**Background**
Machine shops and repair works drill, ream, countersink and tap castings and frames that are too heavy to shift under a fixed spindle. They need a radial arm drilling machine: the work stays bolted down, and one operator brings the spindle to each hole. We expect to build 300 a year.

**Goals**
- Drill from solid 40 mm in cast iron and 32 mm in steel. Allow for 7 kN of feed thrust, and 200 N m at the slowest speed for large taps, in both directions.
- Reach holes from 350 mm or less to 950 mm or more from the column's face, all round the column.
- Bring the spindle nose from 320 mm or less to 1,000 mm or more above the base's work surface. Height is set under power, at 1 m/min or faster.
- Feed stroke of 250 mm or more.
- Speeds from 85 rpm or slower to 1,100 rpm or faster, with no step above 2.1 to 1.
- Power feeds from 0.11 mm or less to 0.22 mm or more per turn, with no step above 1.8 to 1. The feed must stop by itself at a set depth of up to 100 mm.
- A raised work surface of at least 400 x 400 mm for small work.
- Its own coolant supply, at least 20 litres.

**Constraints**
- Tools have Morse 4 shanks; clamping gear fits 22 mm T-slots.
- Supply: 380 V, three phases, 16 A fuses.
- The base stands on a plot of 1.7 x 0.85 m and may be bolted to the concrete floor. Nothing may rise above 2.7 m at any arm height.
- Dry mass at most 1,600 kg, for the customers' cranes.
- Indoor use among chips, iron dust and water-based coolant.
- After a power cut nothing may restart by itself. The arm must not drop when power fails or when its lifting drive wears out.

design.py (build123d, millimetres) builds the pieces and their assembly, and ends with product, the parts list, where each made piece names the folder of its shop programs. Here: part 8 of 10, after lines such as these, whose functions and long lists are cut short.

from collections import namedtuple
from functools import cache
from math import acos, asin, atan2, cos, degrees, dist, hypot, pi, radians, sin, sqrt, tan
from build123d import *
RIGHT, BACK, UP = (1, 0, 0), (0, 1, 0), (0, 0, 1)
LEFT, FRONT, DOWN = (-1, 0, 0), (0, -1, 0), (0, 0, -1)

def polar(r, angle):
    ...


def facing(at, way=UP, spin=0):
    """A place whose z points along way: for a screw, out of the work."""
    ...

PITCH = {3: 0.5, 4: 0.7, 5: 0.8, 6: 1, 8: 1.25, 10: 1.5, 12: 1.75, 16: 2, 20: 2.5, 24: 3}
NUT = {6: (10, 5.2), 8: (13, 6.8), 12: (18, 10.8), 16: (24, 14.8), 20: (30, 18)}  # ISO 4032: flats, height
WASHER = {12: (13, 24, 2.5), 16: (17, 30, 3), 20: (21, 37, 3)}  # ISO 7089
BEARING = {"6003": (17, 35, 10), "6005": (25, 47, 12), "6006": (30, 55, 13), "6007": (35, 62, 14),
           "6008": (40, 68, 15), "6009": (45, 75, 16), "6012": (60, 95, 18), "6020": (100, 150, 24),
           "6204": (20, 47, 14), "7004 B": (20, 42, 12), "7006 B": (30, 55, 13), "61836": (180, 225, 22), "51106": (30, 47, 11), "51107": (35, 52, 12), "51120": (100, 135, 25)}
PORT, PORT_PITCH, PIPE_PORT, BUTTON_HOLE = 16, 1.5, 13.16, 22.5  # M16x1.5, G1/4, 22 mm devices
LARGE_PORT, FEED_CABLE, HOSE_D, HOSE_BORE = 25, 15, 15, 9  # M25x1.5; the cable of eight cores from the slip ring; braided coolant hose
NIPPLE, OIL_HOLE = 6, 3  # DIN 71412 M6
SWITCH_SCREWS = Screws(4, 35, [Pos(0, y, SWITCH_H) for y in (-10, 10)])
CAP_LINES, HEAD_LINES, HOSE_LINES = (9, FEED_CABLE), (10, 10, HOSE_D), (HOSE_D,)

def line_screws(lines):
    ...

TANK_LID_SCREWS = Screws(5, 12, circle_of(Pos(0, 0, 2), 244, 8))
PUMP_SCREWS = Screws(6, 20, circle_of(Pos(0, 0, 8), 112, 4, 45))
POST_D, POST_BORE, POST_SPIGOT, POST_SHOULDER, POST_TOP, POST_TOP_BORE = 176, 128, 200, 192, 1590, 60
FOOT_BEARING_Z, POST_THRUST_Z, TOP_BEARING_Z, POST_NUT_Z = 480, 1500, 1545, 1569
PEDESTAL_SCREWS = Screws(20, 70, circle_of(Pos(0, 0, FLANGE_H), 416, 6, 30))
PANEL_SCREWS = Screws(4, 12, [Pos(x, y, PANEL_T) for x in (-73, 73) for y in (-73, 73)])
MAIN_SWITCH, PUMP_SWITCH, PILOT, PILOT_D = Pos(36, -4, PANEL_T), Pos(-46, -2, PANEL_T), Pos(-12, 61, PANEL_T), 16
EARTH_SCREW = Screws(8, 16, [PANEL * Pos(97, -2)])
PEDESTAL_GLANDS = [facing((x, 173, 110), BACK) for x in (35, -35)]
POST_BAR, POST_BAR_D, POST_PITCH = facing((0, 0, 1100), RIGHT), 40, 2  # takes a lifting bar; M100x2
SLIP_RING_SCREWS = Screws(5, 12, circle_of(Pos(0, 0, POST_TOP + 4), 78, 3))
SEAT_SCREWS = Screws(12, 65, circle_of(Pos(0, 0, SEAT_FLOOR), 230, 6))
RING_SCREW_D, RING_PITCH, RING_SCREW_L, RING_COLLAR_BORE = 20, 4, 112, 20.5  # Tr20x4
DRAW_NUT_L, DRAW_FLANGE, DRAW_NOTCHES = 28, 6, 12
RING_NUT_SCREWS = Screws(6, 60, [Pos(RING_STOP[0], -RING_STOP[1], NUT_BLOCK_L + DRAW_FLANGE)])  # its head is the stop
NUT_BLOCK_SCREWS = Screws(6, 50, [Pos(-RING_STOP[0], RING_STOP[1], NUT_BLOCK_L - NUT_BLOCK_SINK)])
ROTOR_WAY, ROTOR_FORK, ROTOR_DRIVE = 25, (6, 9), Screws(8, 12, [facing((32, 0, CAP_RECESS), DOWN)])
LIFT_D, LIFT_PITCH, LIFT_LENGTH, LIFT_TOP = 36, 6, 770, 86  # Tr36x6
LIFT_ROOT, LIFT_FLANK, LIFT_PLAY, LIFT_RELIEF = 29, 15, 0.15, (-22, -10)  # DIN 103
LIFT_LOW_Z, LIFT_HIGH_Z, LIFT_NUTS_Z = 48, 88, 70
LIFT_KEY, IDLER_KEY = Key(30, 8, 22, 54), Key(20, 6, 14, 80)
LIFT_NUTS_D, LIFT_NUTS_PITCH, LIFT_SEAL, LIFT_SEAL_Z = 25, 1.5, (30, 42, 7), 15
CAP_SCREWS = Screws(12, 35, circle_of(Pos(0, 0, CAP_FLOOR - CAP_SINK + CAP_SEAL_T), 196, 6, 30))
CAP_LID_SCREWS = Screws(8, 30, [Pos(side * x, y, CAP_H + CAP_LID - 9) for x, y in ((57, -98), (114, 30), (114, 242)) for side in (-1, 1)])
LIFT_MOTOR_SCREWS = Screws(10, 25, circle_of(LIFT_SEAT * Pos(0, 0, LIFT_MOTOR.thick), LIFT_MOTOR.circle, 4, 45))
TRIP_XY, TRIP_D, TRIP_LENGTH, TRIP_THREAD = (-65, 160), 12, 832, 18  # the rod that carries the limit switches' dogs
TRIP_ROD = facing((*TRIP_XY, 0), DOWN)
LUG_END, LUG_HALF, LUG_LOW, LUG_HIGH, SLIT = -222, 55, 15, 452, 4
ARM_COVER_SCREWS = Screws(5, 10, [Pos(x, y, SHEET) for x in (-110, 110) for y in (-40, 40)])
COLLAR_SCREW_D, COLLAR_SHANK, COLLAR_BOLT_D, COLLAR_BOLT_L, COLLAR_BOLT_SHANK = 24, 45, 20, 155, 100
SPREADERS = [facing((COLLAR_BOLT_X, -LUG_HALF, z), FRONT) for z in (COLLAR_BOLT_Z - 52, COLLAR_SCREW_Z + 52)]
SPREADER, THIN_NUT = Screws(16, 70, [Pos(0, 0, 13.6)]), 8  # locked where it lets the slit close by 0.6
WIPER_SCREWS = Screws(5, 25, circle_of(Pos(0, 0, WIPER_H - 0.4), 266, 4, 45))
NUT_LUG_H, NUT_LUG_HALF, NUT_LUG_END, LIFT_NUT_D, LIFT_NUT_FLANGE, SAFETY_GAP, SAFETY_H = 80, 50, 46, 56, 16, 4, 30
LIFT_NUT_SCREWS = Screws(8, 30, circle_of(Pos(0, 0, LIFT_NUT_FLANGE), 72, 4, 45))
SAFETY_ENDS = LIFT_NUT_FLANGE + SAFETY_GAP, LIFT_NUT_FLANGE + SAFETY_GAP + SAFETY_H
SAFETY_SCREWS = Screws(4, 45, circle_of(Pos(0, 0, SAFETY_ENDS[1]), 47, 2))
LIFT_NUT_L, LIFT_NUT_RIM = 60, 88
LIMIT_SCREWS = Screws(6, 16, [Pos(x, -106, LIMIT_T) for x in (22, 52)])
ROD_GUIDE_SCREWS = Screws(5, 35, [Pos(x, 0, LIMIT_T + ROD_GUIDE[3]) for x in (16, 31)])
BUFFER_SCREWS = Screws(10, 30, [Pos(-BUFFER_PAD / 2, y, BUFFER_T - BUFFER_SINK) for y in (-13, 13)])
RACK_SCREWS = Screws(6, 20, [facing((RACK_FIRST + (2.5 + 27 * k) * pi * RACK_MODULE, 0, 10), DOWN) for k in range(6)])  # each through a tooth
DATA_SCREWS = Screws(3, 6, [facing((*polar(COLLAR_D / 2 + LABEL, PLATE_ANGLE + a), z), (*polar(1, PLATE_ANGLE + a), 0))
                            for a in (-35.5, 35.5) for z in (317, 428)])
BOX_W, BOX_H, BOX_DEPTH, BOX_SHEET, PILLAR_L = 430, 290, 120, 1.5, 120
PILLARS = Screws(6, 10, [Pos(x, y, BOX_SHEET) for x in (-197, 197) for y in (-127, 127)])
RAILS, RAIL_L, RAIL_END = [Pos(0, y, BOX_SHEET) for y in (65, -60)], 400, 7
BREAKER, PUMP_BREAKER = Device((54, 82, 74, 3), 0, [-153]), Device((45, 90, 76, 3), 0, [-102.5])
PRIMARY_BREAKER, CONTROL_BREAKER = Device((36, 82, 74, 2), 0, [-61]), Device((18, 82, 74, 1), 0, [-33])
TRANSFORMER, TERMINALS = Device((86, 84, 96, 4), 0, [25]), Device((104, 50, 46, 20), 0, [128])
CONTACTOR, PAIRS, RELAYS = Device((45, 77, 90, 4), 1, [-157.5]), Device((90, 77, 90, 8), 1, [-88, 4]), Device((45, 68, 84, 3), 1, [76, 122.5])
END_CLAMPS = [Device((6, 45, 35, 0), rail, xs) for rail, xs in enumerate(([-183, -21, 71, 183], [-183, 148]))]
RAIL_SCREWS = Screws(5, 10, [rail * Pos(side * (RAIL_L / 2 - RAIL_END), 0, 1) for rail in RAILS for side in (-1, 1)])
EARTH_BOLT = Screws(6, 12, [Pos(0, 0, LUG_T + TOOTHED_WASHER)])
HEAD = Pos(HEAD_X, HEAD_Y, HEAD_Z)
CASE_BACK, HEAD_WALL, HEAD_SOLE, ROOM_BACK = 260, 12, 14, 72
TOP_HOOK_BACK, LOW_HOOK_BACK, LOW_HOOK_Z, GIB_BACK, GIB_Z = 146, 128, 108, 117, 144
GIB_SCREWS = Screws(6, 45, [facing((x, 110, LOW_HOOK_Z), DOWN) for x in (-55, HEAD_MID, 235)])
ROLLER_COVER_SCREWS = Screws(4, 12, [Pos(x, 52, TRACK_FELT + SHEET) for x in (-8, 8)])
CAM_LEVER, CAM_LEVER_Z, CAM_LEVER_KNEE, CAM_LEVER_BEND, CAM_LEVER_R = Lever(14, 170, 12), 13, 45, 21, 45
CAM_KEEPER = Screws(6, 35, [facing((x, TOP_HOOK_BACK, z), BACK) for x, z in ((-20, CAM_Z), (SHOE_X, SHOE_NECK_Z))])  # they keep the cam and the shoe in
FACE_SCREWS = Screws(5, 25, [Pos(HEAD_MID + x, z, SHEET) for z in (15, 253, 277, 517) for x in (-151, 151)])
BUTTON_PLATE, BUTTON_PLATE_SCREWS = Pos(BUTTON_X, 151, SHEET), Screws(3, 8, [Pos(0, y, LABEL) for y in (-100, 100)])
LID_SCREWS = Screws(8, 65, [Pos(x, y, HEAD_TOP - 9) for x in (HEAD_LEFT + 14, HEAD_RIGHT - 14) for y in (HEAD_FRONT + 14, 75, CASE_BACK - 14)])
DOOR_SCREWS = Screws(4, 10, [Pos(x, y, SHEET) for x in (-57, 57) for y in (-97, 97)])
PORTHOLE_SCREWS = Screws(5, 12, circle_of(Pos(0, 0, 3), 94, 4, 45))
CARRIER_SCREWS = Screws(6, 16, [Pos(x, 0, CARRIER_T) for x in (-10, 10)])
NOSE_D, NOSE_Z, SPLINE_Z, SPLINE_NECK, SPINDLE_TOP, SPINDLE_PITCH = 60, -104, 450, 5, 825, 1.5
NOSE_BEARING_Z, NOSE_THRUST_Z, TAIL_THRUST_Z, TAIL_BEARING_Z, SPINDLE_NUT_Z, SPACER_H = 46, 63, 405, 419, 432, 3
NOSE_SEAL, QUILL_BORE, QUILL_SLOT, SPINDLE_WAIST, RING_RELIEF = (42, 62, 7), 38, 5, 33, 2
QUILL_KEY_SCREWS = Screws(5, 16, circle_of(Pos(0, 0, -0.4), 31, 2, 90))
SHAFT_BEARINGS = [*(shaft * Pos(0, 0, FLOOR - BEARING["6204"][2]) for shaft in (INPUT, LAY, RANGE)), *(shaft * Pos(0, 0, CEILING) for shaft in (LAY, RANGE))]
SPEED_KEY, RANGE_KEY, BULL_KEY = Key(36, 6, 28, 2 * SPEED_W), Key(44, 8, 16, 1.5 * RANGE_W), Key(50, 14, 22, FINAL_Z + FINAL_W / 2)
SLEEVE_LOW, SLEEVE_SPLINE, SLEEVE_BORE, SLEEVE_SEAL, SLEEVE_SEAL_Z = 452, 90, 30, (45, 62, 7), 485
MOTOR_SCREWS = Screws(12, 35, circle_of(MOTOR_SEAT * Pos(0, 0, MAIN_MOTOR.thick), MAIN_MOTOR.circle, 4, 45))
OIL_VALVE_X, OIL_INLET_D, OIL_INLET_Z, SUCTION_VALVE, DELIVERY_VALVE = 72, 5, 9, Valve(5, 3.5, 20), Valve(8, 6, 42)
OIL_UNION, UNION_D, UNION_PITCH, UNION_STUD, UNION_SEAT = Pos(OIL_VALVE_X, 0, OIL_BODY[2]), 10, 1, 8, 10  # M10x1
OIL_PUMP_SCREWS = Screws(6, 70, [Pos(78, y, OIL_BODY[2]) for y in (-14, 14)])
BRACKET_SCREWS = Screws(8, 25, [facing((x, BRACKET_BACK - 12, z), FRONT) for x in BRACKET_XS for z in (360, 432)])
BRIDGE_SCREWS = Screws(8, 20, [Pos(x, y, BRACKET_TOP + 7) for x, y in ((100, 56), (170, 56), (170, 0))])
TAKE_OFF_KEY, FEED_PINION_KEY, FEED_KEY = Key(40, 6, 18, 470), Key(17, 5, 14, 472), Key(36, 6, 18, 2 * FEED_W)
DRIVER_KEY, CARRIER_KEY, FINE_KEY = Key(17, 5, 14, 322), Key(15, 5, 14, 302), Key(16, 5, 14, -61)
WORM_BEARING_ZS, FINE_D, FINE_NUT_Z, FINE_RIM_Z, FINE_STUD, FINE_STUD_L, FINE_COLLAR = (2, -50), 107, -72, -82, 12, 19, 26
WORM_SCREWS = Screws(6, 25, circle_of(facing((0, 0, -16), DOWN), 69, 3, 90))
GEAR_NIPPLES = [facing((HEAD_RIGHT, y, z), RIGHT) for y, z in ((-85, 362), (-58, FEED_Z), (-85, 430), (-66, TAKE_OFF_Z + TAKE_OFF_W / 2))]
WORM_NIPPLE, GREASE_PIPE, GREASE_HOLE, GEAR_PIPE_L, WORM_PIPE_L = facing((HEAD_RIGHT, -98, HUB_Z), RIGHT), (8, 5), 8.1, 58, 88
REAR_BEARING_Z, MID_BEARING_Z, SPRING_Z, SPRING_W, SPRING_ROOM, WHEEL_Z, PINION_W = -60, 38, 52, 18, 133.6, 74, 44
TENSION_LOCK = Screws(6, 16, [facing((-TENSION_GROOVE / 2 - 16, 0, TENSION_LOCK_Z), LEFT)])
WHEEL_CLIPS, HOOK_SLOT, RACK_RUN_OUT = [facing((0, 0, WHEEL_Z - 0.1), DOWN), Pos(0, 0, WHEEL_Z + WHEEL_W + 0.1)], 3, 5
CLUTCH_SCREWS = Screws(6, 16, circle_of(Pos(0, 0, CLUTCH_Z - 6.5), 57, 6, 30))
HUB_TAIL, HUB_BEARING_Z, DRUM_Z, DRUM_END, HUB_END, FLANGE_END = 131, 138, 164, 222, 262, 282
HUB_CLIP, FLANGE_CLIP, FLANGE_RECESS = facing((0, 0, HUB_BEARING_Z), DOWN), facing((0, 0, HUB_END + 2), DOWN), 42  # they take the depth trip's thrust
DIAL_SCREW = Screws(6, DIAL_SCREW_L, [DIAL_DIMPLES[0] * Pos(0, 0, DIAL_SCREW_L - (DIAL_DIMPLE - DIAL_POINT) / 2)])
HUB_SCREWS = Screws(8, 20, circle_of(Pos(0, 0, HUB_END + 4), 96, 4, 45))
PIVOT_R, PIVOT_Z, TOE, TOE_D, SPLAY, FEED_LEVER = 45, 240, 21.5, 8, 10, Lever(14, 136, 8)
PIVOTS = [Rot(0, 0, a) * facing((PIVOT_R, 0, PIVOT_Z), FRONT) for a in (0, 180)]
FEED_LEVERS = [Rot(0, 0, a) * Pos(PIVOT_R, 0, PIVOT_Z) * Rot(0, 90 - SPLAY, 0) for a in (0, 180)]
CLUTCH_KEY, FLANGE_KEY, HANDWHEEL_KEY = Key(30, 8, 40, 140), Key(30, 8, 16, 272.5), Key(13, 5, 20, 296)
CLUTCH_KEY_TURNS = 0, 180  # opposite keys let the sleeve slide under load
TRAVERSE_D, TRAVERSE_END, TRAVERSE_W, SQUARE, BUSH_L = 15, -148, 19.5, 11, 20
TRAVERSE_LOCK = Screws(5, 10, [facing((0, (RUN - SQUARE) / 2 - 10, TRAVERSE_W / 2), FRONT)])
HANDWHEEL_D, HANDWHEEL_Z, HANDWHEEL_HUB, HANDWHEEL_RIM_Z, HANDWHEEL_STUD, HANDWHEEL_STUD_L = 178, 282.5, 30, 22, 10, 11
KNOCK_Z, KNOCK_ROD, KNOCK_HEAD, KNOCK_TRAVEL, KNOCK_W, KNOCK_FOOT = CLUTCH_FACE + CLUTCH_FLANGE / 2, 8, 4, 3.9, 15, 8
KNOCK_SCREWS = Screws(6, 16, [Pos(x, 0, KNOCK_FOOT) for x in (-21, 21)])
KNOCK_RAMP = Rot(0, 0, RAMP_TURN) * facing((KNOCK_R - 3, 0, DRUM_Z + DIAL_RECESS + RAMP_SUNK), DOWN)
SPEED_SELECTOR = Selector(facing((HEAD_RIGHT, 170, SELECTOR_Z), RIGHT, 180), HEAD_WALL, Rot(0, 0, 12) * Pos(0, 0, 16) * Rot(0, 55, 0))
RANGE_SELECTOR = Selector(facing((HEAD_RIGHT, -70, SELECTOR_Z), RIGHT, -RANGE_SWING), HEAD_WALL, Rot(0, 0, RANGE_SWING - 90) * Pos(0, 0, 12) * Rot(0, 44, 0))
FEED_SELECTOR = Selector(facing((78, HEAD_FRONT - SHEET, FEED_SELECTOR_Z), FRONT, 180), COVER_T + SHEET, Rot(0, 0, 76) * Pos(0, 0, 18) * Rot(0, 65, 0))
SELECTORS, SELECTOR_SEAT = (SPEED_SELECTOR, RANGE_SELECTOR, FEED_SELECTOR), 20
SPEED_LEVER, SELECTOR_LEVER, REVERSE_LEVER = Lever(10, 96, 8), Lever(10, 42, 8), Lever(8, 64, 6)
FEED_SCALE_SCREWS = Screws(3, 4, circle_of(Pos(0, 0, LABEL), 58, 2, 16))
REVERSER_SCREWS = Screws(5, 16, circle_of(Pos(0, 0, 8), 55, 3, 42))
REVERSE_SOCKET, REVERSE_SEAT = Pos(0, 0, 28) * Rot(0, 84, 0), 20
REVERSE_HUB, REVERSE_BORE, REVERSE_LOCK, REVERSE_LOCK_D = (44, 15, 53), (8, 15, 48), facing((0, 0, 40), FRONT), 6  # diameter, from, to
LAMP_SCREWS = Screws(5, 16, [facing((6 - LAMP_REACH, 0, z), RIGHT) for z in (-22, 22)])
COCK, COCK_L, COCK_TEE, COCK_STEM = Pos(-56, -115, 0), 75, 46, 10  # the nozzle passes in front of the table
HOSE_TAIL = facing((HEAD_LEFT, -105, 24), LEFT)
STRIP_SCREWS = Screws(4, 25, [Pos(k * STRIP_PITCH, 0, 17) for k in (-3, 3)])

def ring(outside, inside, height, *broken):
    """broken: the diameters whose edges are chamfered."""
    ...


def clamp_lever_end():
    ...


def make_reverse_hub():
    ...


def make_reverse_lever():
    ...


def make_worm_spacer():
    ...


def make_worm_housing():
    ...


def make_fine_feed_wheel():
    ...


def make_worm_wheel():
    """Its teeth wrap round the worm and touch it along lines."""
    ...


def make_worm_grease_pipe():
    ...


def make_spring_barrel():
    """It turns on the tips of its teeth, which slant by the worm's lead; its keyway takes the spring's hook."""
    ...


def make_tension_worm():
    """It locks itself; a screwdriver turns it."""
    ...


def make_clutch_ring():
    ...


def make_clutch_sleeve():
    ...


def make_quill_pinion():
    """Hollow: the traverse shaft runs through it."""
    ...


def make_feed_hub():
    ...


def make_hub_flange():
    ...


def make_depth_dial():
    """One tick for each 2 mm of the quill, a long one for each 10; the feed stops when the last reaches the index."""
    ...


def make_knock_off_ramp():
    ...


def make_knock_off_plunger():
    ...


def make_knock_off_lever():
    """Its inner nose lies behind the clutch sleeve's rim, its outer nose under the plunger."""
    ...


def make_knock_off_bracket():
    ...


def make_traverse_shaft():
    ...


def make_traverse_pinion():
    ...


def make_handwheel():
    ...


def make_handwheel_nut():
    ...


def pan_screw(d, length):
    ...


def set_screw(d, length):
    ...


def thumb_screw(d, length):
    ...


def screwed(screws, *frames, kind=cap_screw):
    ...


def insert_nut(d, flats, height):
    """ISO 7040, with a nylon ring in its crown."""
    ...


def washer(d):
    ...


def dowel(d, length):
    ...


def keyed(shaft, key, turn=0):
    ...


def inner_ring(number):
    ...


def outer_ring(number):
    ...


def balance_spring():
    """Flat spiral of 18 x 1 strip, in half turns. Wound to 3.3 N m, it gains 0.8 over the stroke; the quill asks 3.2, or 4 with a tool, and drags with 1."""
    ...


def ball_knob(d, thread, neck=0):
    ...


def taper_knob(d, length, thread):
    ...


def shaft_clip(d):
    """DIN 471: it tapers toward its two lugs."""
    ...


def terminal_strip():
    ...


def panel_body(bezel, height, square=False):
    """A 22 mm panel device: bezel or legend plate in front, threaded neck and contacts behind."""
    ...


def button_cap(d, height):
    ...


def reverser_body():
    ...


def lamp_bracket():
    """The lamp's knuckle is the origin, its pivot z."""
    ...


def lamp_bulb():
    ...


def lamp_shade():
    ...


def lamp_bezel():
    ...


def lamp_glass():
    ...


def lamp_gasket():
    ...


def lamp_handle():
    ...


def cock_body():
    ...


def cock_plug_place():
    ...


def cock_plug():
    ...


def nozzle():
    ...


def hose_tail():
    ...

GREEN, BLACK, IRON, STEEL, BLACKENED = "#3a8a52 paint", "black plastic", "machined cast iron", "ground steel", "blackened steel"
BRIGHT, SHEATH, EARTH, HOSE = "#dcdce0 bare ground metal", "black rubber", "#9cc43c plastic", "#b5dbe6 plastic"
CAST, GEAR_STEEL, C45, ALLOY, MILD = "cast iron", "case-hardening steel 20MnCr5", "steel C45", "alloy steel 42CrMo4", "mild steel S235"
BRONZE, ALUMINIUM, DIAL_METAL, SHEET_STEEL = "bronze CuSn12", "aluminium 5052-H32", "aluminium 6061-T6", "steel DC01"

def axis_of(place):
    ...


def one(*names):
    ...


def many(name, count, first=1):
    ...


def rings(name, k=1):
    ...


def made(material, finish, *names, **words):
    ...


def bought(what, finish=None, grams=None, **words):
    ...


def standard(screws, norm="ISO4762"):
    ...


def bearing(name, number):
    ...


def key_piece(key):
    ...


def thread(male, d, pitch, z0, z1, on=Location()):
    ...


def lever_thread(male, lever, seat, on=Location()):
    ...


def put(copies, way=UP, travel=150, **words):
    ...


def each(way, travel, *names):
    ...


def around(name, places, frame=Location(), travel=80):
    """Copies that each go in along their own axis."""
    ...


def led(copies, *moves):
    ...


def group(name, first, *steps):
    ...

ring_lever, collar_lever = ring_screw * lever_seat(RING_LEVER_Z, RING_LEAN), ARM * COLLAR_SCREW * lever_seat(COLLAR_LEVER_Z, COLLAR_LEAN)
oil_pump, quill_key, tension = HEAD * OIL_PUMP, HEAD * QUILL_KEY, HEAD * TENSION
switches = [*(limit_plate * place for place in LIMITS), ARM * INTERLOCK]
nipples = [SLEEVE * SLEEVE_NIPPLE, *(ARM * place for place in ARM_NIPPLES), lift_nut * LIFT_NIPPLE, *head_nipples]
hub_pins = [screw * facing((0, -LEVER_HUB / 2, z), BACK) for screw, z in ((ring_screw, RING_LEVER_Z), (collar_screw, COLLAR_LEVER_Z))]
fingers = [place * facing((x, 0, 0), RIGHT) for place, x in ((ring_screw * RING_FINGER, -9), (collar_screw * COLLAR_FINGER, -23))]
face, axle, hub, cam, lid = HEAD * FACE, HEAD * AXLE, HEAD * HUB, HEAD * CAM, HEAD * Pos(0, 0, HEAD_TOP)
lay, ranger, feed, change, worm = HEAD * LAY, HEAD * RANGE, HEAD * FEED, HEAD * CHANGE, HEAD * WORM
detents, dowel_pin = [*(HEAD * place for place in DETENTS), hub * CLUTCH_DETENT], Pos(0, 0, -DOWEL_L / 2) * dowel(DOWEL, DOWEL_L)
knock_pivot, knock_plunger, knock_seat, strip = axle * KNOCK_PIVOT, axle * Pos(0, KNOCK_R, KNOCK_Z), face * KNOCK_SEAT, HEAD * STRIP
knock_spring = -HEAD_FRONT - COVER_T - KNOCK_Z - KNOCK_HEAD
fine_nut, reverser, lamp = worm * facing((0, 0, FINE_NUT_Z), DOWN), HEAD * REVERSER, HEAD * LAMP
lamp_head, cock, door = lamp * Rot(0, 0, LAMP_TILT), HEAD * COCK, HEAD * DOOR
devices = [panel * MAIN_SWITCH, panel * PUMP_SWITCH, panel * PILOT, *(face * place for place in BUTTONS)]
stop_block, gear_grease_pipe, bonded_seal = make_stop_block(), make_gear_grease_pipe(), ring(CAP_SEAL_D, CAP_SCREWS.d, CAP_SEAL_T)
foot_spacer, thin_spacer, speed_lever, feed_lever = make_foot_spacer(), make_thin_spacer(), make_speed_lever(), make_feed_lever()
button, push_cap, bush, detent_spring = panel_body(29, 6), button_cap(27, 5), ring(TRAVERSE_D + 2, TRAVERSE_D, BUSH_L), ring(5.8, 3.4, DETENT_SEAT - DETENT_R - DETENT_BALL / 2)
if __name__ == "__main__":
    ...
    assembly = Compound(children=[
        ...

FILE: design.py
        worm * Pos(0, 0, WORM_BEARING_ZS[1] + BEARING["7004 B"][2]) * make_worm_spacer(),  # Worm spacer-1
        worm * make_worm_housing(),  # Worm housing-1
        *screwed(WORM_SCREWS, worm),  # Worm housing screw
        worm * make_fine_feed_wheel(),  # Fine feed wheel-1
        fine_nut * washer(FINE_STUD),  # Fine feed washer-1
        fine_nut * Pos(0, 0, WASHER[FINE_STUD][2]) * insert_nut(FINE_STUD, *NUT[FINE_STUD]),  # Fine feed nut-1
        *[HEAD * place * gear_grease_pipe for place in GEAR_NIPPLES],  # Gear grease pipe
        HEAD * WORM_NIPPLE * make_worm_grease_pipe(),  # Worm grease pipe-1
        axle * make_worm_wheel(),  # Worm wheel-1
        axle * make_clutch_ring(),  # Clutch ring-1
        *screwed(CLUTCH_SCREWS, axle),  # Clutch screw
        hub * make_clutch_sleeve(),  # Clutch sleeve-1
        *[keyed(hub, CLUTCH_KEY, turn) for turn in CLUTCH_KEY_TURNS],  # Clutch key
        hub * make_quill_pinion(),  # Quill pinion-1
        *[hub * place * shaft_clip(CLUTCH_KEY.shaft) for place in WHEEL_CLIPS],  # Wheel circlip
        hub * Pos(0, 0, REAR_BEARING_Z) * inner_ring("6005"),  # Rear bearing inner-1
        hub * Pos(0, 0, REAR_BEARING_Z) * outer_ring("6005"),  # Rear bearing outer-1
        hub * Pos(0, 0, MID_BEARING_Z) * inner_ring("6006"),  # Mid bearing inner-1
        hub * Pos(0, 0, MID_BEARING_Z) * outer_ring("6006"),  # Mid bearing outer-1
        hub * Pos(0, 0, HUB_BEARING_Z) * inner_ring("6012"),  # Hub bearing inner-1
        hub * Pos(0, 0, HUB_BEARING_Z) * outer_ring("6012"),  # Hub bearing outer-1
        hub * Pos(0, 0, SPRING_Z) * balance_spring(),  # Balance spring-1
        axle * make_spring_barrel(),  # Spring barrel-1
        tension * make_tension_worm(),  # Tension worm-1
        tension * TENSION_LOCK.places[0] * set_screw(TENSION_LOCK.d, TENSION_LOCK.length),  # Set screw-3
        hub * make_feed_hub(),  # Feed hub-1
        hub * HUB_CLIP * shaft_clip(BEARING["6012"][0]),  # Hub circlip-1
        hub * FLANGE_CLIP * shaft_clip(FLANGE_KEY.shaft),  # Wheel circlip-3
        hub * make_hub_flange(),  # Hub flange-1
        keyed(hub, FLANGE_KEY),  # Flange key-1
        hub * facing((0, FLANGE_KEY.shaft / 2 + 12, FLANGE_END - 4), BACK) * set_screw(5, 12),  # Flange set screw-1
        *screwed(HUB_SCREWS, hub),  # Hub screw
        hub * make_depth_dial(),  # Depth dial-1
        *screwed(DIAL_SCREW, hub, kind=thumb_screw),  # Dial screw
        hub * KNOCK_RAMP * make_knock_off_ramp(),  # Knock off ramp-1
        knock_plunger * make_knock_off_plunger(),  # Knock off plunger-1
        knock_plunger * Pos(0, 0, KNOCK_HEAD) * ring(11, 9.4, knock_spring),  # Knock off spring-1
        knock_pivot * make_knock_off_lever(),  # Knock off lever-1
        knock_pivot * dowel_pin,  # Knock off pin-1
        knock_seat * make_knock_off_bracket(),  # Knock off bracket-1
        *screwed(KNOCK_SCREWS, knock_seat),  # Knock off screw
        *[hub * place * feed_lever for place in FEED_LEVERS],  # Feed lever
        *[hub * place * Pos(0, 0, -40) * dowel(6, 60) for place in PIVOTS],  # Lever pin
        *[hub * place * Pos(0, 0, FEED_LEVER.length) * ball_knob(32, FEED_LEVER.thread) for place in FEED_LEVERS],  # Feed knob

        axle * make_traverse_shaft(),  # Traverse shaft-1
        axle * Pos(0, 0, TRAVERSE_END) * make_traverse_pinion(),  # Traverse pinion-1
        *screwed(TRAVERSE_LOCK, axle * Pos(0, 0, TRAVERSE_END), kind=set_screw),  # Traverse set screw
        *[axle * Pos(0, 0, z) * bush for z in (-LOW_HOOK_BACK, FLANGE_END - BUSH_L)],  # Traverse bush
        axle * Pos(0, 0, HANDWHEEL_Z) * make_handwheel(),  # Handwheel-1
        keyed(axle, HANDWHEEL_KEY),  # Handwheel key-1
        axle * Pos(0, 0, HANDWHEEL_Z + HANDWHEEL_HUB) * make_handwheel_nut(),  # Handwheel nut-1

        *[place * button for place in devices[3:6]],  # Button body
        *[place * push_cap for place in devices[3:5]],  # Lift button
        devices[5] * push_cap,  # Start button-1
        devices[6] * panel_body(46, 6),  # Stop button body-1
        devices[6] * button_cap(40, 22),  # Stop button-1
        reverser * reverser_body(),  # Reversing switch-1
        reverser * Pos(0, 0, -20) * dowel(8, 66),  # Reversing switch shaft-1
        *screwed(REVERSER_SCREWS, reverser),  # Reversing switch screw
        reverser * make_reverse_hub(),  # Reverse hub-1
        reverser * REVERSE_LOCK * Pos(0, 0, REVERSE_BORE[0] / 2 + 16) * set_screw(REVERSE_LOCK_D, 16),  # Set screw-4
        reverser * REVERSE_SOCKET * make_reverse_lever(),  # Reverse lever-1

        reverser * REVERSE_SOCKET * Pos(0, 0, REVERSE_LEVER.length) * taper_knob(16, 36, REVERSE_LEVER.thread),  # Reverse grip-1
        lamp * lamp_bracket(),  # Lamp bracket-1
        *screwed(LAMP_SCREWS, lamp),  # Lamp screw
        lamp_head * lamp_shade(),  # Lamp shade-1
        lamp_head * lamp_bulb(),  # Lamp bulb-1
        lamp_head * lamp_bezel(),  # Lamp bezel-1
        lamp_head * lamp_glass(),  # Lamp glass-1
        lamp_head * lamp_gasket(),  # Lamp gasket-1
        lamp_head * lamp_handle(),  # Lamp handle-1
        cock * cock_body(),  # Coolant cock-1
        cock * cock_plug_place() * cock_plug(),  # Coolant cock plug-1
        cock * Pos(0, 0, -COCK_L) * nozzle(),  # Nozzle-1
        HEAD * HOSE_TAIL * hose_tail(),  # Hose tail-1
        strip * terminal_strip(),  # Terminal strip-1
        *screwed(STRIP_SCREWS, strip, kind=pan_screw),  # Strip screw
    ])

    main_motor = "three-phase motor IEC 100L B5, 380 V 2.2 kW 1420 rpm"
    lift_motor = "three-phase motor IEC 80 B5, 380 V 0.75 kW 1390 rpm"
    pump = "immersed coolant pump with motor, 380 V 40 W 12 l/min"
    slip_ring = "slip ring with drive fork, 8 ways, 380 V 20 A"
    main_switch, pump_switch = "lockable main switch, 3 poles, 380 V 25 A", "rotary cam switch, 3 poles, 380 V 10 A"
    push_button, stop_button = "push button switch 22 mm, 24 V", "emergency stop switch 22 mm, mushroom 40, 24 V"
    position_switch = "limit switch EN 50047 with sprung roller plunger, 24 V"
    reversing_switch = "rotary cam switch forward-off-reverse, 24 V"
    work_lamp, valve = "halogen machine lamp 24 V 35 W with friction knuckle", "coolant plug valve G1/4 on a stem M10"
    pieces = {
        **made(CAST, GREEN, "Cap", threads=[thread(False, TRIP_D, PITCH[TRIP_D], 0, -TRIP_THREAD - 3, TRIP_ROD)]),
        **made(CAST, GREEN, "Base", "Cap lid", "Head housing", "Head lid", "Feed hub", "Front cover"),
        **made(CAST, GREEN, "Pedestal", threads=[thread(True, 100, POST_PITCH, POST_TOP, POST_NUT_Z)]),
        **made(CAST, GREEN, "Arm", threads=[thread(False, SPREADER.d, PITCH[SPREADER.d], 0, SLIT / 2 - LUG_HALF, place) for place in SPREADERS]),
        **made(CAST, BRIGHT, "Table", inside=GREEN),
        **made(CAST, BRIGHT, "Clamp seat"),
        **made(CAST, IRON, "Gib", "Feed bracket", "Feed bridge", "Speed fork", "Range fork", "Feed fork", "Worm housing"),
        **made(CAST, "chrome", "Handwheel", inside=GREEN),
        **made(CAST, "chrome", "Fine feed wheel"),
        **made("cast iron GJL-300", BRIGHT, "Column sleeve"),
        **made("ductile iron", BRIGHT, "Front ring half", "Rear ring half"),
        **made(GEAR_STEEL, STEEL, "Lift pinion", "Idler wheel", "Ball carrier", "Idler shaft", "Lift wheel", "Input shaft", "Gear shaft", "Speed cluster hub",
               "Fast cluster gear", "Middle cluster gear", "Middle speed gear", "Fast speed gear", "Slow speed gear", "High range gear",
               "Low range pinion", "Range cluster hub", "Range cluster gear", "Final pinion", "Drive sleeve", "Bull gear", "Take off pinion",
               "Take off wheel", "Feed pinion shaft", "Feed shaft", "Feed cluster hub", "Fine feed gear", "Middle feed gear", "Quill pinion",
               "Overload driver", "Overload carrier", "Clutch ring", "Clutch sleeve", "Knock off ramp", "Knock off plunger", "Knock off lever"),
        **made("card", "card", "Lid gasket", "Cap gasket", "Inspection gasket"),
        **made(CAST, IRON, "Oil pump body"), **made(GEAR_STEEL, STEEL, "Oil pump cam", "Oil pump plunger"), **made("copper", "copper", "Oil pipe"),
        **made(ALLOY, STEEL, "Quill", "Clamp cam", "Clamp shoe", "Roller pin", "Roller tyre", "Worm shaft"),
        **made(ALLOY, STEEL, "Spindle", threads=[thread(True, 30, SPINDLE_PITCH, SPLINE_Z, SPINDLE_NUT_Z)]),
        **made(C45, STEEL, "Rack", "Traverse pinion", "Speed rod", "Range rod", "Feed rod", "Crank", "Nose spacer",
               "Tail spacer", "Foot spacer", "Thin spacer", "Speed spacer", "Range spacer", "Feed spacer", "Worm spacer", "Knock off bracket",
               "Post shim", "Guide key", "Quill key", "Spring barrel", "Tension worm"),
        **made(MILD, STEEL, "Gear grease pipe", "Worm grease pipe"),
        **made(C45, STEEL, "Lift screw", threads=[thread(True, LIFT_D, LIFT_PITCH, -LIFT_LENGTH, LIFT_RELIEF[0]),
                                                  thread(True, LIFT_NUTS_D, LIFT_NUTS_PITCH, LIFT_TOP, LIFT_NUTS_Z)]),
        **made(BRONZE, "bronze", "Lift nut", threads=[thread(False, LIFT_D, LIFT_PITCH, -LIFT_NUT_L, LIFT_NUT_FLANGE)]),
        **made(BRONZE, "bronze", "Safety nut", threads=[thread(False, LIFT_D, LIFT_PITCH, *SAFETY_ENDS)]),
        **made(BRONZE, "bronze", "Worm wheel", "Drag pad"),
        **made(C45, "chrome", "Ring lever", "Collar lever", "Feed lever", "Hub flange", "Inspection cover"),
        **made(DIAL_METAL, "aluminium", "Depth dial"),
        **made(C45, "chrome", "Speed lever", "Selector lever", threads=[lever_thread(True, SPEED_LEVER, SELECTOR_SEAT)]),
        **made(C45, "chrome", "Speed selector", threads=[lever_thread(False, SPEED_LEVER, SELECTOR_SEAT, SPEED_SELECTOR.socket)]),
        **made(C45, "chrome", "Range selector", threads=[lever_thread(False, SPEED_LEVER, SELECTOR_SEAT, RANGE_SELECTOR.socket)]),
        **made(C45, "chrome", "Feed selector", threads=[lever_thread(False, SPEED_LEVER, SELECTOR_SEAT, FEED_SELECTOR.socket)]),
        **made(C45, "chrome", "Reverse lever", threads=[lever_thread(True, REVERSE_LEVER, REVERSE_SEAT)]),
        **made(C45, "chrome", "Reverse hub", threads=[lever_thread(False, REVERSE_LEVER, REVERSE_SEAT, REVERSE_SOCKET)]),
        **made(C45, "zinc steel", "Trip rod", threads=[thread(True, TRIP_D, PITCH[TRIP_D], -TRIP_THREAD, TRIP_THREAD)]),
        **made(C45, "chrome", "Clamp lever", threads=[thread(True, CAM_LEVER.thread, PITCH[CAM_LEVER.thread], 1.5 * CAM_LEVER.thread, 0, clamp_lever_end())]),
        **made(C45, "chrome", "Ring screw", threads=[thread(True, RING_SCREW_D, RING_PITCH, -RING_SCREW_L, -RING_SCREW_L / 2)]),
        **made(C45, BLACKENED, "Ring nut", threads=[thread(False, RING_SCREW_D, RING_PITCH, -DRAW_NUT_L, DRAW_FLANGE)]),
        **made(C45, BLACKENED, "Collar draw nut", threads=[thread(False, COLLAR_SCREW_D, PITCH[COLLAR_SCREW_D], -DRAW_NUT_L, DRAW_FLANGE)]),
        **made(C45, "chrome", "Collar screw", threads=[thread(True, COLLAR_SCREW_D, PITCH[COLLAR_SCREW_D], -2 * LUG_HALF, -COLLAR_SHANK)]),
        **made(C45, STEEL, "Traverse shaft", threads=[thread(True, HANDWHEEL_STUD, PITCH[HANDWHEEL_STUD], HANDWHEEL_STUD_L, 0, Pos(0, 0, HANDWHEEL_Z + HANDWHEEL_HUB))]),
        **made(C45, "chrome", "Handwheel nut", threads=[thread(False, HANDWHEEL_STUD, PITCH[HANDWHEEL_STUD], 0, 12)]),
        **made(C45, "chrome", "Collar bolt", threads=[thread(True, COLLAR_BOLT_D, PITCH[COLLAR_BOLT_D], -COLLAR_BOLT_L, -COLLAR_BOLT_SHANK)]),
        **made(C45, BLACKENED, "Ring collar", "Nut block", "Trip dog", "Interlock cam"),
        **made(MILD, BLACKENED, "Wiper ring", "Rod guide", "Stop block"),
        **made(MILD, GREEN, "Spindle guard", "Guard flange", "Guard cap", "Limit plate", "Line carrier"),
        **made(SHEET_STEEL, GREEN, "Strainer", "Tank lid", "Arm cover", "Control box", "Inner box end", "Outer box end", "Box cover", "Side door"),
        **made(SHEET_STEEL, BLACKENED, "Roller cover"),
        **made(ALUMINIUM, "aluminium", "Switch plate", "Cap plate", "Lower face plate", "Upper face plate", "Speed plate", "Button plate", "Feed scale"),
        **made(ALUMINIUM, "#2266bb paint", "Data plate"),
        **made(ALUMINIUM, "white paint", "Warning plate"),
        **made("felt", "grey felt", "Wiper felt", "Track felt"),
        **made("foam", "black foam", "Box gasket", "Switch gasket"),
        **made("rubber PU", "black rubber", "Buffer"), **made("rubber NBR", "black rubber", "Tank gasket"),

        "Main motor case": bought(main_motor, GREEN, 24000), "Main motor cowl": bought(main_motor, "black paint", 700),
        "Main motor shaft": bought(main_motor, STEEL, 7000),
        "Lift motor case": bought(lift_motor, GREEN, 10000), "Lift motor cowl": bought(lift_motor, "black paint", 450),
        "Lift motor shaft": bought(lift_motor, STEEL, 3000),
        "Pump case": bought(pump, "dark grey paint", 3200), "Pump rotor": bought(pump, STEEL, 800),
        "Slip ring case": bought(slip_ring, BLACK, 350), "Slip ring rotor": bought(slip_ring, "brass", 150),
        "Limit switch": bought(position_switch, "#2b4f8f plastic", 80), "Limit switch plunger": bought(position_switch, STEEL, 15),
        "Earth washer": bought("toothed lock washer DIN 6797 A 6.4", "zinc steel", material="spring steel"),
        "Earth lug": bought("ring cable lug M6, 2.5 mm2", "tinned copper", material="copper"),
        "End clamp": bought("end clamp for 35 mm rail", "grey plastic", 10),
        "Conduit clamp": bought("split clamp block for two lines, 9 and 15", BLACK, material="PA6"),
        "Loop clamp": bought("split clamp block for three lines, 10, 10 and 15", BLACK, material="PA6"),
        "Line clamp": bought("split clamp block DIN 3015, 15", BLACK, material="PA6"),
        "Grease nipple": bought("grease nipple DIN 71412 A M6", "zinc steel", threads=[thread(True, NIPPLE, PITCH[NIPPLE], -5.5, 0)]),
        "Post disc spring": bought("disc spring DIN 2093 C 200 x 102 x 5.5, free height 12.5", BLACKENED, material="spring steel"),
        "Disc spring": bought("disc spring DIN 2093 C 40 x 20.4 x 1, free height 2.3", BLACKENED, material="spring steel"),
        "Sealing washer": bought("bonded sealing washer M12, 18 x 1.5, self-centring, steel with NBR lip", "zinc steel", material=MILD),
        "Dial screw": bought("knurled thumb screw M6 x 35 with cone point, head 16", "zinc steel", threads=[thread(True, DIAL_SCREW.d, PITCH[DIAL_SCREW.d], -DIAL_SCREW.length, 0)]),
        "Top circlip": bought("retaining clip, snap ring SB 150", BLACKENED, material="spring steel", flexible=True),
        "Main switch": bought(main_switch, "yellow plastic", 170, threads=[thread(True, 22, 1, -16, 0)]), "Main switch knob": bought(main_switch, "red plastic", 35),
        "Pump switch": bought(pump_switch, "#9aa4ad plastic", 110, threads=[thread(True, 22, 1, -16, 0)]), "Pump switch knob": bought(pump_switch, "#2a8fb0 plastic", 15),
        "Pilot lamp": bought("pilot lamp 16 mm, green LED, 380 V", "#2fb784 plastic", 12, threads=[thread(True, PILOT_D, 1, -16, 0)]),
        "Pilot nut": bought("panel nut M16x1", BLACK, 2, threads=[thread(False, PILOT_D, 1, 0, 5)]),
        "Button body": bought(push_button, "chrome", 45, threads=[thread(True, 22, 1, -16, 0)]),
        "Lift button": bought(push_button, BLACK, 5), "Start button": bought(push_button, "#10a060 plastic", 5),
        "Stop button body": bought(stop_button, "yellow plastic", 55, threads=[thread(True, 22, 1, -16, 0)]), "Stop button": bought(stop_button, "red plastic", 15),
        "Device nut": bought("panel nut M22x1", BLACK, 3, threads=[thread(False, 22, 1, 0, 6)]),
        "Reversing switch": bought(reversing_switch, "zinc steel", 350), "Reversing switch shaft": bought(reversing_switch, STEEL, 30),
        "Lamp bracket": bought(work_lamp, "#aab2c0 paint", 300), "Lamp shade": bought(work_lamp, "white paint", 450),
        "Lamp bezel": bought(work_lamp, BLACK, 60), "Lamp handle": bought(work_lamp, "dark grey plastic", 25),
        "Lamp bulb": bought(work_lamp, "clear", 3, material="glass"),
        "Lamp glass": bought(work_lamp, "clear", material="glass"), "Lamp gasket": bought(work_lamp, "black rubber", material="silicone"),
        "Coolant cock": bought(valve, "brass", material="brass CW617N", threads=[thread(True, 10, PITCH[10], 12, 0), thread(False, PIPE_PORT, 1.337, -COCK_L, 12 - COCK_L)]),
        "Coolant cock plug": bought(valve, "brass", material="brass CW617N"),
        "Nozzle": bought("bendable metal coolant hose G1/4 x 500 with nozzle", "chrome", 180, threads=[thread(True, PIPE_PORT, 1.337, 9, 0)]),
        "Hose tail": bought("bulkhead hose tail G1/4 x 9", "zinc steel", 60, threads=[thread(True, PIPE_PORT, 1.337, -HEAD_WALL, 0)]),
        "Screw plug": bought("screw plug DIN 910 M16x1.5", "zinc steel", threads=[thread(True, PORT, 1.5, -10, 0)]),
        "Oil glass": bought("oil sight glass M16x1.5", "brass", 20, threads=[thread(True, PORT, 1.5, -10, 0)]),
        "Core plug": bought("sealing plug DIN 443 24", "zinc steel", 10),
        "Large gland": bought("cable gland M25x1.5, for 11 to 17", BLACK, 18, threads=[thread(True, LARGE_PORT, PORT_PITCH, -9, 0)]),
        "Large gland nut": bought("gland locknut M25x1.5", BLACK, 4, threads=[thread(False, LARGE_PORT, PORT_PITCH, 0, 6)]),
        "Gland": bought("GLAND M16", BLACK), "Gland nut": bought("gland locknut M16x1.5", BLACK, 2, threads=[thread(False, PORT, 1.5, 0, 5)]),
        "Pillar": bought("hexagon spacer M6 x 120, male and female", "zinc steel", threads=[thread(True, 6, 1, -PILLARS.length, 0), thread(False, 6, 1, PILLAR_L, PILLAR_L - 14)]),
        "Rail": bought(f"DIN rail 35 x 7.5 x {RAIL_L}", "zinc steel"),
        "Pump breaker": bought("circuit breaker with overload release, 3 poles, 380 V, 0.16 to 0.25 A", "grey plastic", 260),
        "Main breaker": bought("circuit breaker, 3 poles, 380 V C16", "white plastic", 330),
        "Primary breaker": bought("circuit breaker, 2 poles, 380 V D1", "white plastic", 220),
        "Control breaker": bought("circuit breaker, 1 pole, C4", "white plastic", 110),
        "Transformer": bought("control transformer 380/24 V 100 VA for rail", "dark grey plastic", 2100),
        "Terminal row": bought("row of 20 rail terminals 2.5 mm2, three for earth", "grey plastic", 200),
        "Contactor": bought("contactor, 3 poles and a holding contact, 380 V 12 A, coil 24 V", "grey plastic", 320),
        "Reversing contactor": bought("reversing contactor pair with mechanical and electrical interlock, 380 V 9 A, coils 24 V", "grey plastic", 690),
        "Overload relay": bought("thermal overload relay 1.6 to 6 A for rail", "dark grey plastic", 170),
        "Clamp knob": bought("ball knob DIN 319 40 M12", BLACK, material="bakelite", threads=[thread(False, 12, PITCH[12], 0, 20)]),
        "Feed knob": bought("ball knob DIN 319 32 M8", BLACK, material="bakelite", threads=[thread(False, 8, PITCH[8], 0, 14)]),
        "Door knob": bought("ball knob 32 with neck, M8", BLACK, material="bakelite", threads=[thread(False, 8, PITCH[8], 0, 14)]),
        "Lever grip": bought("taper knob 22 x 45 M8", BLACK, material="bakelite", threads=[thread(False, 8, PITCH[8], 0, 14)]),
        "Reverse grip": bought("taper knob 16 x 36 M6", BLACK, material="bakelite", threads=[thread(False, 6, PITCH[6], 0, 11)]),
        "Balance spring": bought("flat spiral spring 18 x 1 x 5750, 3.3 to 4.1 N m", BLACKENED, material="spring steel", flexible=True),
        "Overload spring": bought("compression spring 4 x 28 x 54", BLACKENED, 50, material="spring steel"),
        "Drag spring": bought("compression spring 1.6 x 7.8 x 36", STEEL, 4, material="spring steel"),
        **{name: bought("compression spring 1.2 x 5.8 x 17", STEEL, 1, material="spring steel") for name in ("Detent spring", "Cam detent spring")},
        "Traverse bush": bought("wrapped plain bush 15 x 17 x 20", "bronze", material="phosphor bronze"),
        **{f"{name} circlip": bought(f"retaining clip DIN 471 {d}", BLACKENED, material="spring steel", flexible=True)
           for name, d in {"Idler": 20, "Pinion": 25, "Wheel": 30, "Hub": 60, "Bull gear": 50, "Take off": 40, "Feed": 17, "Rod": 14}.items()},
        **{f"{name} seal": bought(f"rotary shaft seal DIN 3760 A {' x '.join(map(str, sizes))}, NBR", "black rubber", material="rubber NBR")
           for name, sizes in {"Lift screw": LIFT_SEAL, "Nose": NOSE_SEAL, "Sleeve": SLEEVE_SEAL}.items()},
        "Selector seal": bought("O-ring 12 x 2, NBR", "black rubber", material="rubber NBR"),
        "Oil pump spring": bought("compression spring 1 x 11 x 40", STEEL, 2, material="spring steel"),
        "Oil union": bought("cutting ring union DIN 2353 LL 6, M10x1", "zinc steel", 20, threads=[thread(True, UNION_D, UNION_PITCH, -UNION_STUD, 0)]),
        "Breather plug": bought("breather plug M16x1.5", "brass", 40, threads=[thread(True, PORT, PORT_PITCH, -10, 0)]),
        "Clamp grip": bought("taper knob 26 x 52 M12", BLACK, material="bakelite", threads=[thread(False, 12, PITCH[12], 0, 20)]),
        "Knock off spring": bought("compression spring 0.8 x 11 x 35", STEEL, 1, material="spring steel"),
        "Terminal strip": bought("terminal strip, 12 poles, 6 mm2", "white plastic", 60),
        "Post locknut": bought("self-locking locknut KMK20 M100x2", STEEL, threads=[thread(False, 100, POST_PITCH, 0, 18)]),
        "Lift locknut": bought("locknut KM5 M25x1.5", STEEL, threads=[thread(False, 25, 1.5, 0, 7)]),
        "Spindle locknut": bought("locknut KM6 M30x1.5", STEEL, threads=[thread(False, 30, 1.5, 0, 7)]),
        "Table bolt": bought("T-slot bolt DIN 787 M20 x 22 x 80", BLACKENED, threads=[thread(True, 20, PITCH[20], 80, 25)]),
        **{name: bought(what) for what, names in {
            "ISO4032 M20": ("Bolt nut",), "ISO4032 M16": ("Overload nut",), "ISO4032 M12": ("Trip rod nut",), "ISO7040 M12": ("Fine feed nut",),
            "ISO4032 M6": ("Cover earth nut",), "ISO4026 M6x6": ("Pinion set screw", "Dog set screw"),
            "ISO2338 5x30": ("Hub pin",), "ISO2338 4x30": ("Cam pin",), "ISO2338 8x24": ("Cap dowel",),
            "ISO7089 M20": ("Bolt washer",), "ISO7089 M16": ("Spreader washer", "Overload washer"), "ISO7089 M12": ("Fine feed washer",),
            "ISO4762 M8x12": ("Door knob screw",), "ISO4026 M16x70": ("Spreader screw",), "ISO4035 M16": ("Spreader nut",), "ISO4026 M8x8": ("Detent screw",),
            "ISO4026 M5x10": ("Traverse set screw",), "ISO4026 M5x12": ("Flange set screw",),
            "ISO4026 M6x16": ("Set screw",), "ISO4026 M10x10": ("Drag screw",), "ISO4026 M12x12": ("Eye plug",),
            "ISO4026 M8x45": ("Gib jack screw",), "ISO4035 M8": ("Gib jack nut",), "ISO2338 10x24": ("Crank pin",),
            "ISO2338 6x24": ("Head dowel",),
            "ISO2338 5x28": ("Cross pin",), "ISO2338 6x60": ("Lever pin",), "BALL 6": ("Detent ball",),
            "BALL 8": ("Overload ball", "Clutch ball")}.items() for name in names},
        **{f"{name} pin": bought(f"hardened dowel pin ISO 8734 {sizes}", STEEL, material="bearing steel 100Cr6") for name, sizes in {
            "Ring": "12 x 80", "Ring stop": "8 x 35", "Interlock": "8 x 60", "Collar stop": "10 x 50", "Cam stop": "8 x 30", "Knock off": "6 x 24"}.items()},
        **{f"{name} ball": bought(f"BALL {valve.ball}", material="stainless steel 420") for name, valve in (("Suction", SUCTION_VALVE), ("Delivery", DELIVERY_VALVE))},
        **{name: standard(screws) for name, screws in {
            "Pump screw": PUMP_SCREWS, "Pedestal screw": PEDESTAL_SCREWS, "Earth screw": EARTH_SCREW, "Seat screw": SEAT_SCREWS,
            "Slip ring screw": SLIP_RING_SCREWS, "Cap screw": CAP_SCREWS, "Cap lid screw": CAP_LID_SCREWS, "Lift motor screw": LIFT_MOTOR_SCREWS,
            "Lift nut screw": LIFT_NUT_SCREWS, "Safety nut screw": SAFETY_SCREWS, "Arm screw": RACK_SCREWS,
            "Buffer screw": BUFFER_SCREWS, "Lid screw": LID_SCREWS, "Head cover screw": PORTHOLE_SCREWS,
            "Gib screw": GIB_SCREWS, "Cam keeper screw": CAM_KEEPER, "Main motor screw": MOTOR_SCREWS,
            "Bracket screw": BRACKET_SCREWS, "Bridge screw": BRIDGE_SCREWS, "Worm housing screw": WORM_SCREWS, "Clutch screw": CLUTCH_SCREWS,
            "Oil pump screw": OIL_PUMP_SCREWS,
            "Hub screw": HUB_SCREWS, "Reversing switch screw": REVERSER_SCREWS, "Lamp screw": LAMP_SCREWS, "Earth bolt": EARTH_BOLT, "Ring nut screw": RING_NUT_SCREWS,
            "Nut block screw": NUT_BLOCK_SCREWS, "Rotor drive screw": ROTOR_DRIVE,
            "Lug screw": LIMIT_SCREWS, "Rod guide screw": ROD_GUIDE_SCREWS, "Limit switch screw": SWITCH_SCREWS,
            "Line carrier screw": CARRIER_SCREWS, "Conduit clamp screw": line_screws(CAP_LINES), "Loop clamp screw": line_screws(HEAD_LINES),
            "Line clamp screw": line_screws(HOSE_LINES), "Knock off screw": KNOCK_SCREWS}.items()},
        **{name: standard(screws, "ISO7045") for name, screws in {
            "Switch plate screw": PANEL_SCREWS, "Data plate screw": DATA_SCREWS, "Box screw": PILLARS, "Rail screw": RAIL_SCREWS,
            "Strip screw": STRIP_SCREWS, "Face screw": FACE_SCREWS, "Door screw": DOOR_SCREWS, "Roller cover screw": ROLLER_COVER_SCREWS, "Tank lid screw": TANK_LID_SCREWS,
            "Arm cover screw": ARM_COVER_SCREWS, "Cover earth screw": EARTH_BOLT, "Button plate screw": BUTTON_PLATE_SCREWS, "Feed scale screw": FEED_SCALE_SCREWS}.items()},
        "Wiper screw": standard(WIPER_SCREWS, "ISO10642"), "Quill key screw": standard(QUILL_KEY_SCREWS, "ISO10642"),
        **{name: key_piece(key) for name, key in {
            "Idler key": IDLER_KEY, "Lift key": LIFT_KEY, "Speed cluster key": SPEED_KEY, "Range cluster key": RANGE_KEY, "Bull gear key": BULL_KEY,
            "Take off key": TAKE_OFF_KEY, "Feed key": DRIVER_KEY, "Feed cluster key": FEED_KEY, "Clutch key": CLUTCH_KEY, "Flange key": FLANGE_KEY,
            "Handwheel key": HANDWHEEL_KEY}.items()},
    }

    # each bearing: its number, then the shaft and the housing of each copy
    bearings = {
        "Foot bearing": ("61836", ("Pedestal-1", "Column sleeve-1")), "Post thrust bearing": ("51120", ("Pedestal-1", "Column sleeve-1")),
        "Top bearing": ("6020", ("Pedestal-1", "Column sleeve-1")),
        "Idler bearing": ("6003", ("Idler shaft-1", "Cap-1"), ("Idler shaft-1", "Cap lid-1")),
        # the thrust bearing carries the arm; the angular contact bearing takes the 22 kN with which a blocked arm pushes the screw up
        "Lift bearing": ("7006 B", ("Lift screw-1", "Cap-1")), "Lift thrust bearing": ("51106", ("Lift screw-1", "Cap-1")),
        "Roller": ("6003", *zip(many("Roller pin", 2), many("Roller tyre", 2))),
        "Nose bearing": ("6007", ("Spindle-1", "Quill-1")), "Nose thrust bearing": ("51107", ("Spindle-1", "Quill-1")),
        "Tail bearing": ("6006", ("Spindle-1", "Quill-1")), "Tail thrust bearing": ("51106", ("Spindle-1", "Quill-1")),
        "Input bearing": ("6009", ("Input shaft-1", "Head lid-1")),
        "Shaft bearing": ("6204", ("Input shaft-1", "Head housing-1"), ("Gear shaft-1", "Head housing-1"), ("Gear shaft-2", "Head housing-1"),
                          ("Gear shaft-1", "Head lid-1"), ("Gear shaft-2", "Head lid-1")),
        "Lower sleeve bearing": ("6009", ("Drive sleeve-1", "Head housing-1")), "Upper sleeve bearing": ("6008", ("Drive sleeve-1", "Head lid-1")),
        "Feed bearing": ("6003", *((shaft, seat) for seat in one("Feed bracket", "Feed bridge") for shaft in one("Feed pinion shaft", "Feed shaft")),
                         ("Worm shaft-1", "Head housing-1")),
        # a matched pair, back to back: they take the worm's thrust either way
        "Worm bearing": ("7004 B", *2 * [("Worm shaft-1", "Worm housing-1")]),
        "Rear bearing": ("6005", ("Quill pinion-1", "Head housing-1")), "Mid bearing": ("6006", ("Quill pinion-1", "Head housing-1")),
        "Hub bearing": ("6012", ("Feed hub-1", "Front cover-1")),
    }
    for name, (number, *_) in bearings.items():
        pieces.update(bearing(name, number))
    seated = [(half, seat) for name, (_, *copies) in bearings.items() for k, seats in enumerate(copies) for half, seat in zip(rings(name, k + 1), seats)]
    # the column's bearings let it rise and sink; the spindle's radial bearings, the gear case's, and the upper ones of idler and feed shafts
    # float in their seats; the housing washers of lift and spindle centre themselves on their balls
    sliding = [*one("Foot bearing outer", "Input bearing outer", "Lower sleeve bearing outer", "Upper sleeve bearing outer", "Lift thrust bearing outer"),
               *one("Top bearing inner", "Post thrust bearing inner", "Nose bearing outer", "Tail bearing outer", "Nose thrust bearing outer", "Tail thrust bearing outer"),
               *many("Shaft bearing outer", len(SHAFT_BEARINGS)), "Idler bearing outer-2", *many("Feed bearing outer", 2, 3)]

    switchgear = [(copy, f"Rail-{device.rail + 1}") for name, device in {
        "Main breaker": BREAKER, "Pump breaker": PUMP_BREAKER, "Primary breaker": PRIMARY_BREAKER, "Control breaker": CONTROL_BREAKER, "Transformer": TRANSFORMER,
        "Terminal row": TERMINALS, "Contactor": CONTACTOR, "Reversing contactor": PAIRS, "Overload relay": RELAYS}.items() for copy in many(name, len(device.xs))]
    end_clamps = [(f"End clamp-{k + 1}", f"Rail-{rail + 1}") for k, rail in enumerate(clamps.rail for clamps in END_CLAMPS for _ in clamps.xs)]
    plungers = dict(zip(("top limit", "low limit", "interlock"), (*many("Trip dog", 2), "Interlock cam-1")))  # what presses each of them
    switch_steps = [(put([f"Limit switch-{k + 1}", f"Limit switch plunger-{k + 1}"], axis_of(place), 60), put(many("Limit switch screw", 2, 1 + 2 * k), axis_of(place), 60))
                    for k, place in enumerate(switches)]
    nipple_steps = around("Grease nipple", nipples, travel=30)
    out_front = (0, -450, 0)

    base_steps = [
        {"put": ["Base-1"]}, put(many("Strainer", 2)), put("Screw plug-1", BACK), put("Tank gasket-1"), put("Tank lid-1"),
        put(many("Tank lid screw", TANK_LID_SCREWS)),
        *each(UP, 150, "Earth lug", "Earth washer", "Earth bolt", "Pedestal"),
        *[led(copy, (0, 0, 330), (*polar(200, 30 + 60 * k), 0)) for k, copy in enumerate(many("Pedestal screw", PEDESTAL_SCREWS))],
        *around("Gland", PEDESTAL_GLANDS), put("Earth screw-1", FRONT),
        group("switch panel", "Switch plate-1", put(one("Main switch", "Main switch knob"), FRONT), put(one("Pump switch", "Pump switch knob"), FRONT),
              put("Pilot lamp-1", FRONT), put([*many("Device nut", 2), "Pilot nut-1"], BACK)),
        put("Switch gasket-1", FRONT), put("@switch panel", FRONT), put(many("Switch plate screw", PANEL_SCREWS), FRONT),
        put(one("Pump case", "Pump rotor"), UP, 500), put(many("Pump screw", PUMP_SCREWS), UP, 500),
        put("Clamp seat-1", UP, 1250), put(many("Seat screw", SEAT_SCREWS)),
        group("sleeve", "Column sleeve-1", nipple_steps[0]), put(rings("Foot bearing"), UP, 1200), put("Post shim-1"),
        put("Post disc spring-1"), put("Post disc spring-2"), put("Post shim-2"),
        put(rings("Post thrust bearing")), put("@sleeve", UP, 1200), put(rings("Top bearing")), put("Top circlip-1"),
        put("Post locknut-1"), put(one("Slip ring case", "Slip ring rotor")), put(many("Slip ring screw", SLIP_RING_SCREWS)),
        put("Rear ring half-1", BACK, 300), put("Front ring half-1", FRONT, 300), put("Ring pin-1"), *each(BACK, 150, "Nut block", "Nut block screw", "Ring nut"),
        put(many("Ring nut screw", RING_NUT_SCREWS), BACK), *each(FRONT, 200, "Ring collar", "Ring screw"), put("Ring stop pin-1", [-v for v in axis_of(fingers[0])], 40),
        put("Ring lever-1", axis_of(ring_lever), 70), put("Hub pin-1", axis_of(hub_pins[0]), 40), put("Clamp knob-1", axis_of(ring_lever), 25),
    ]
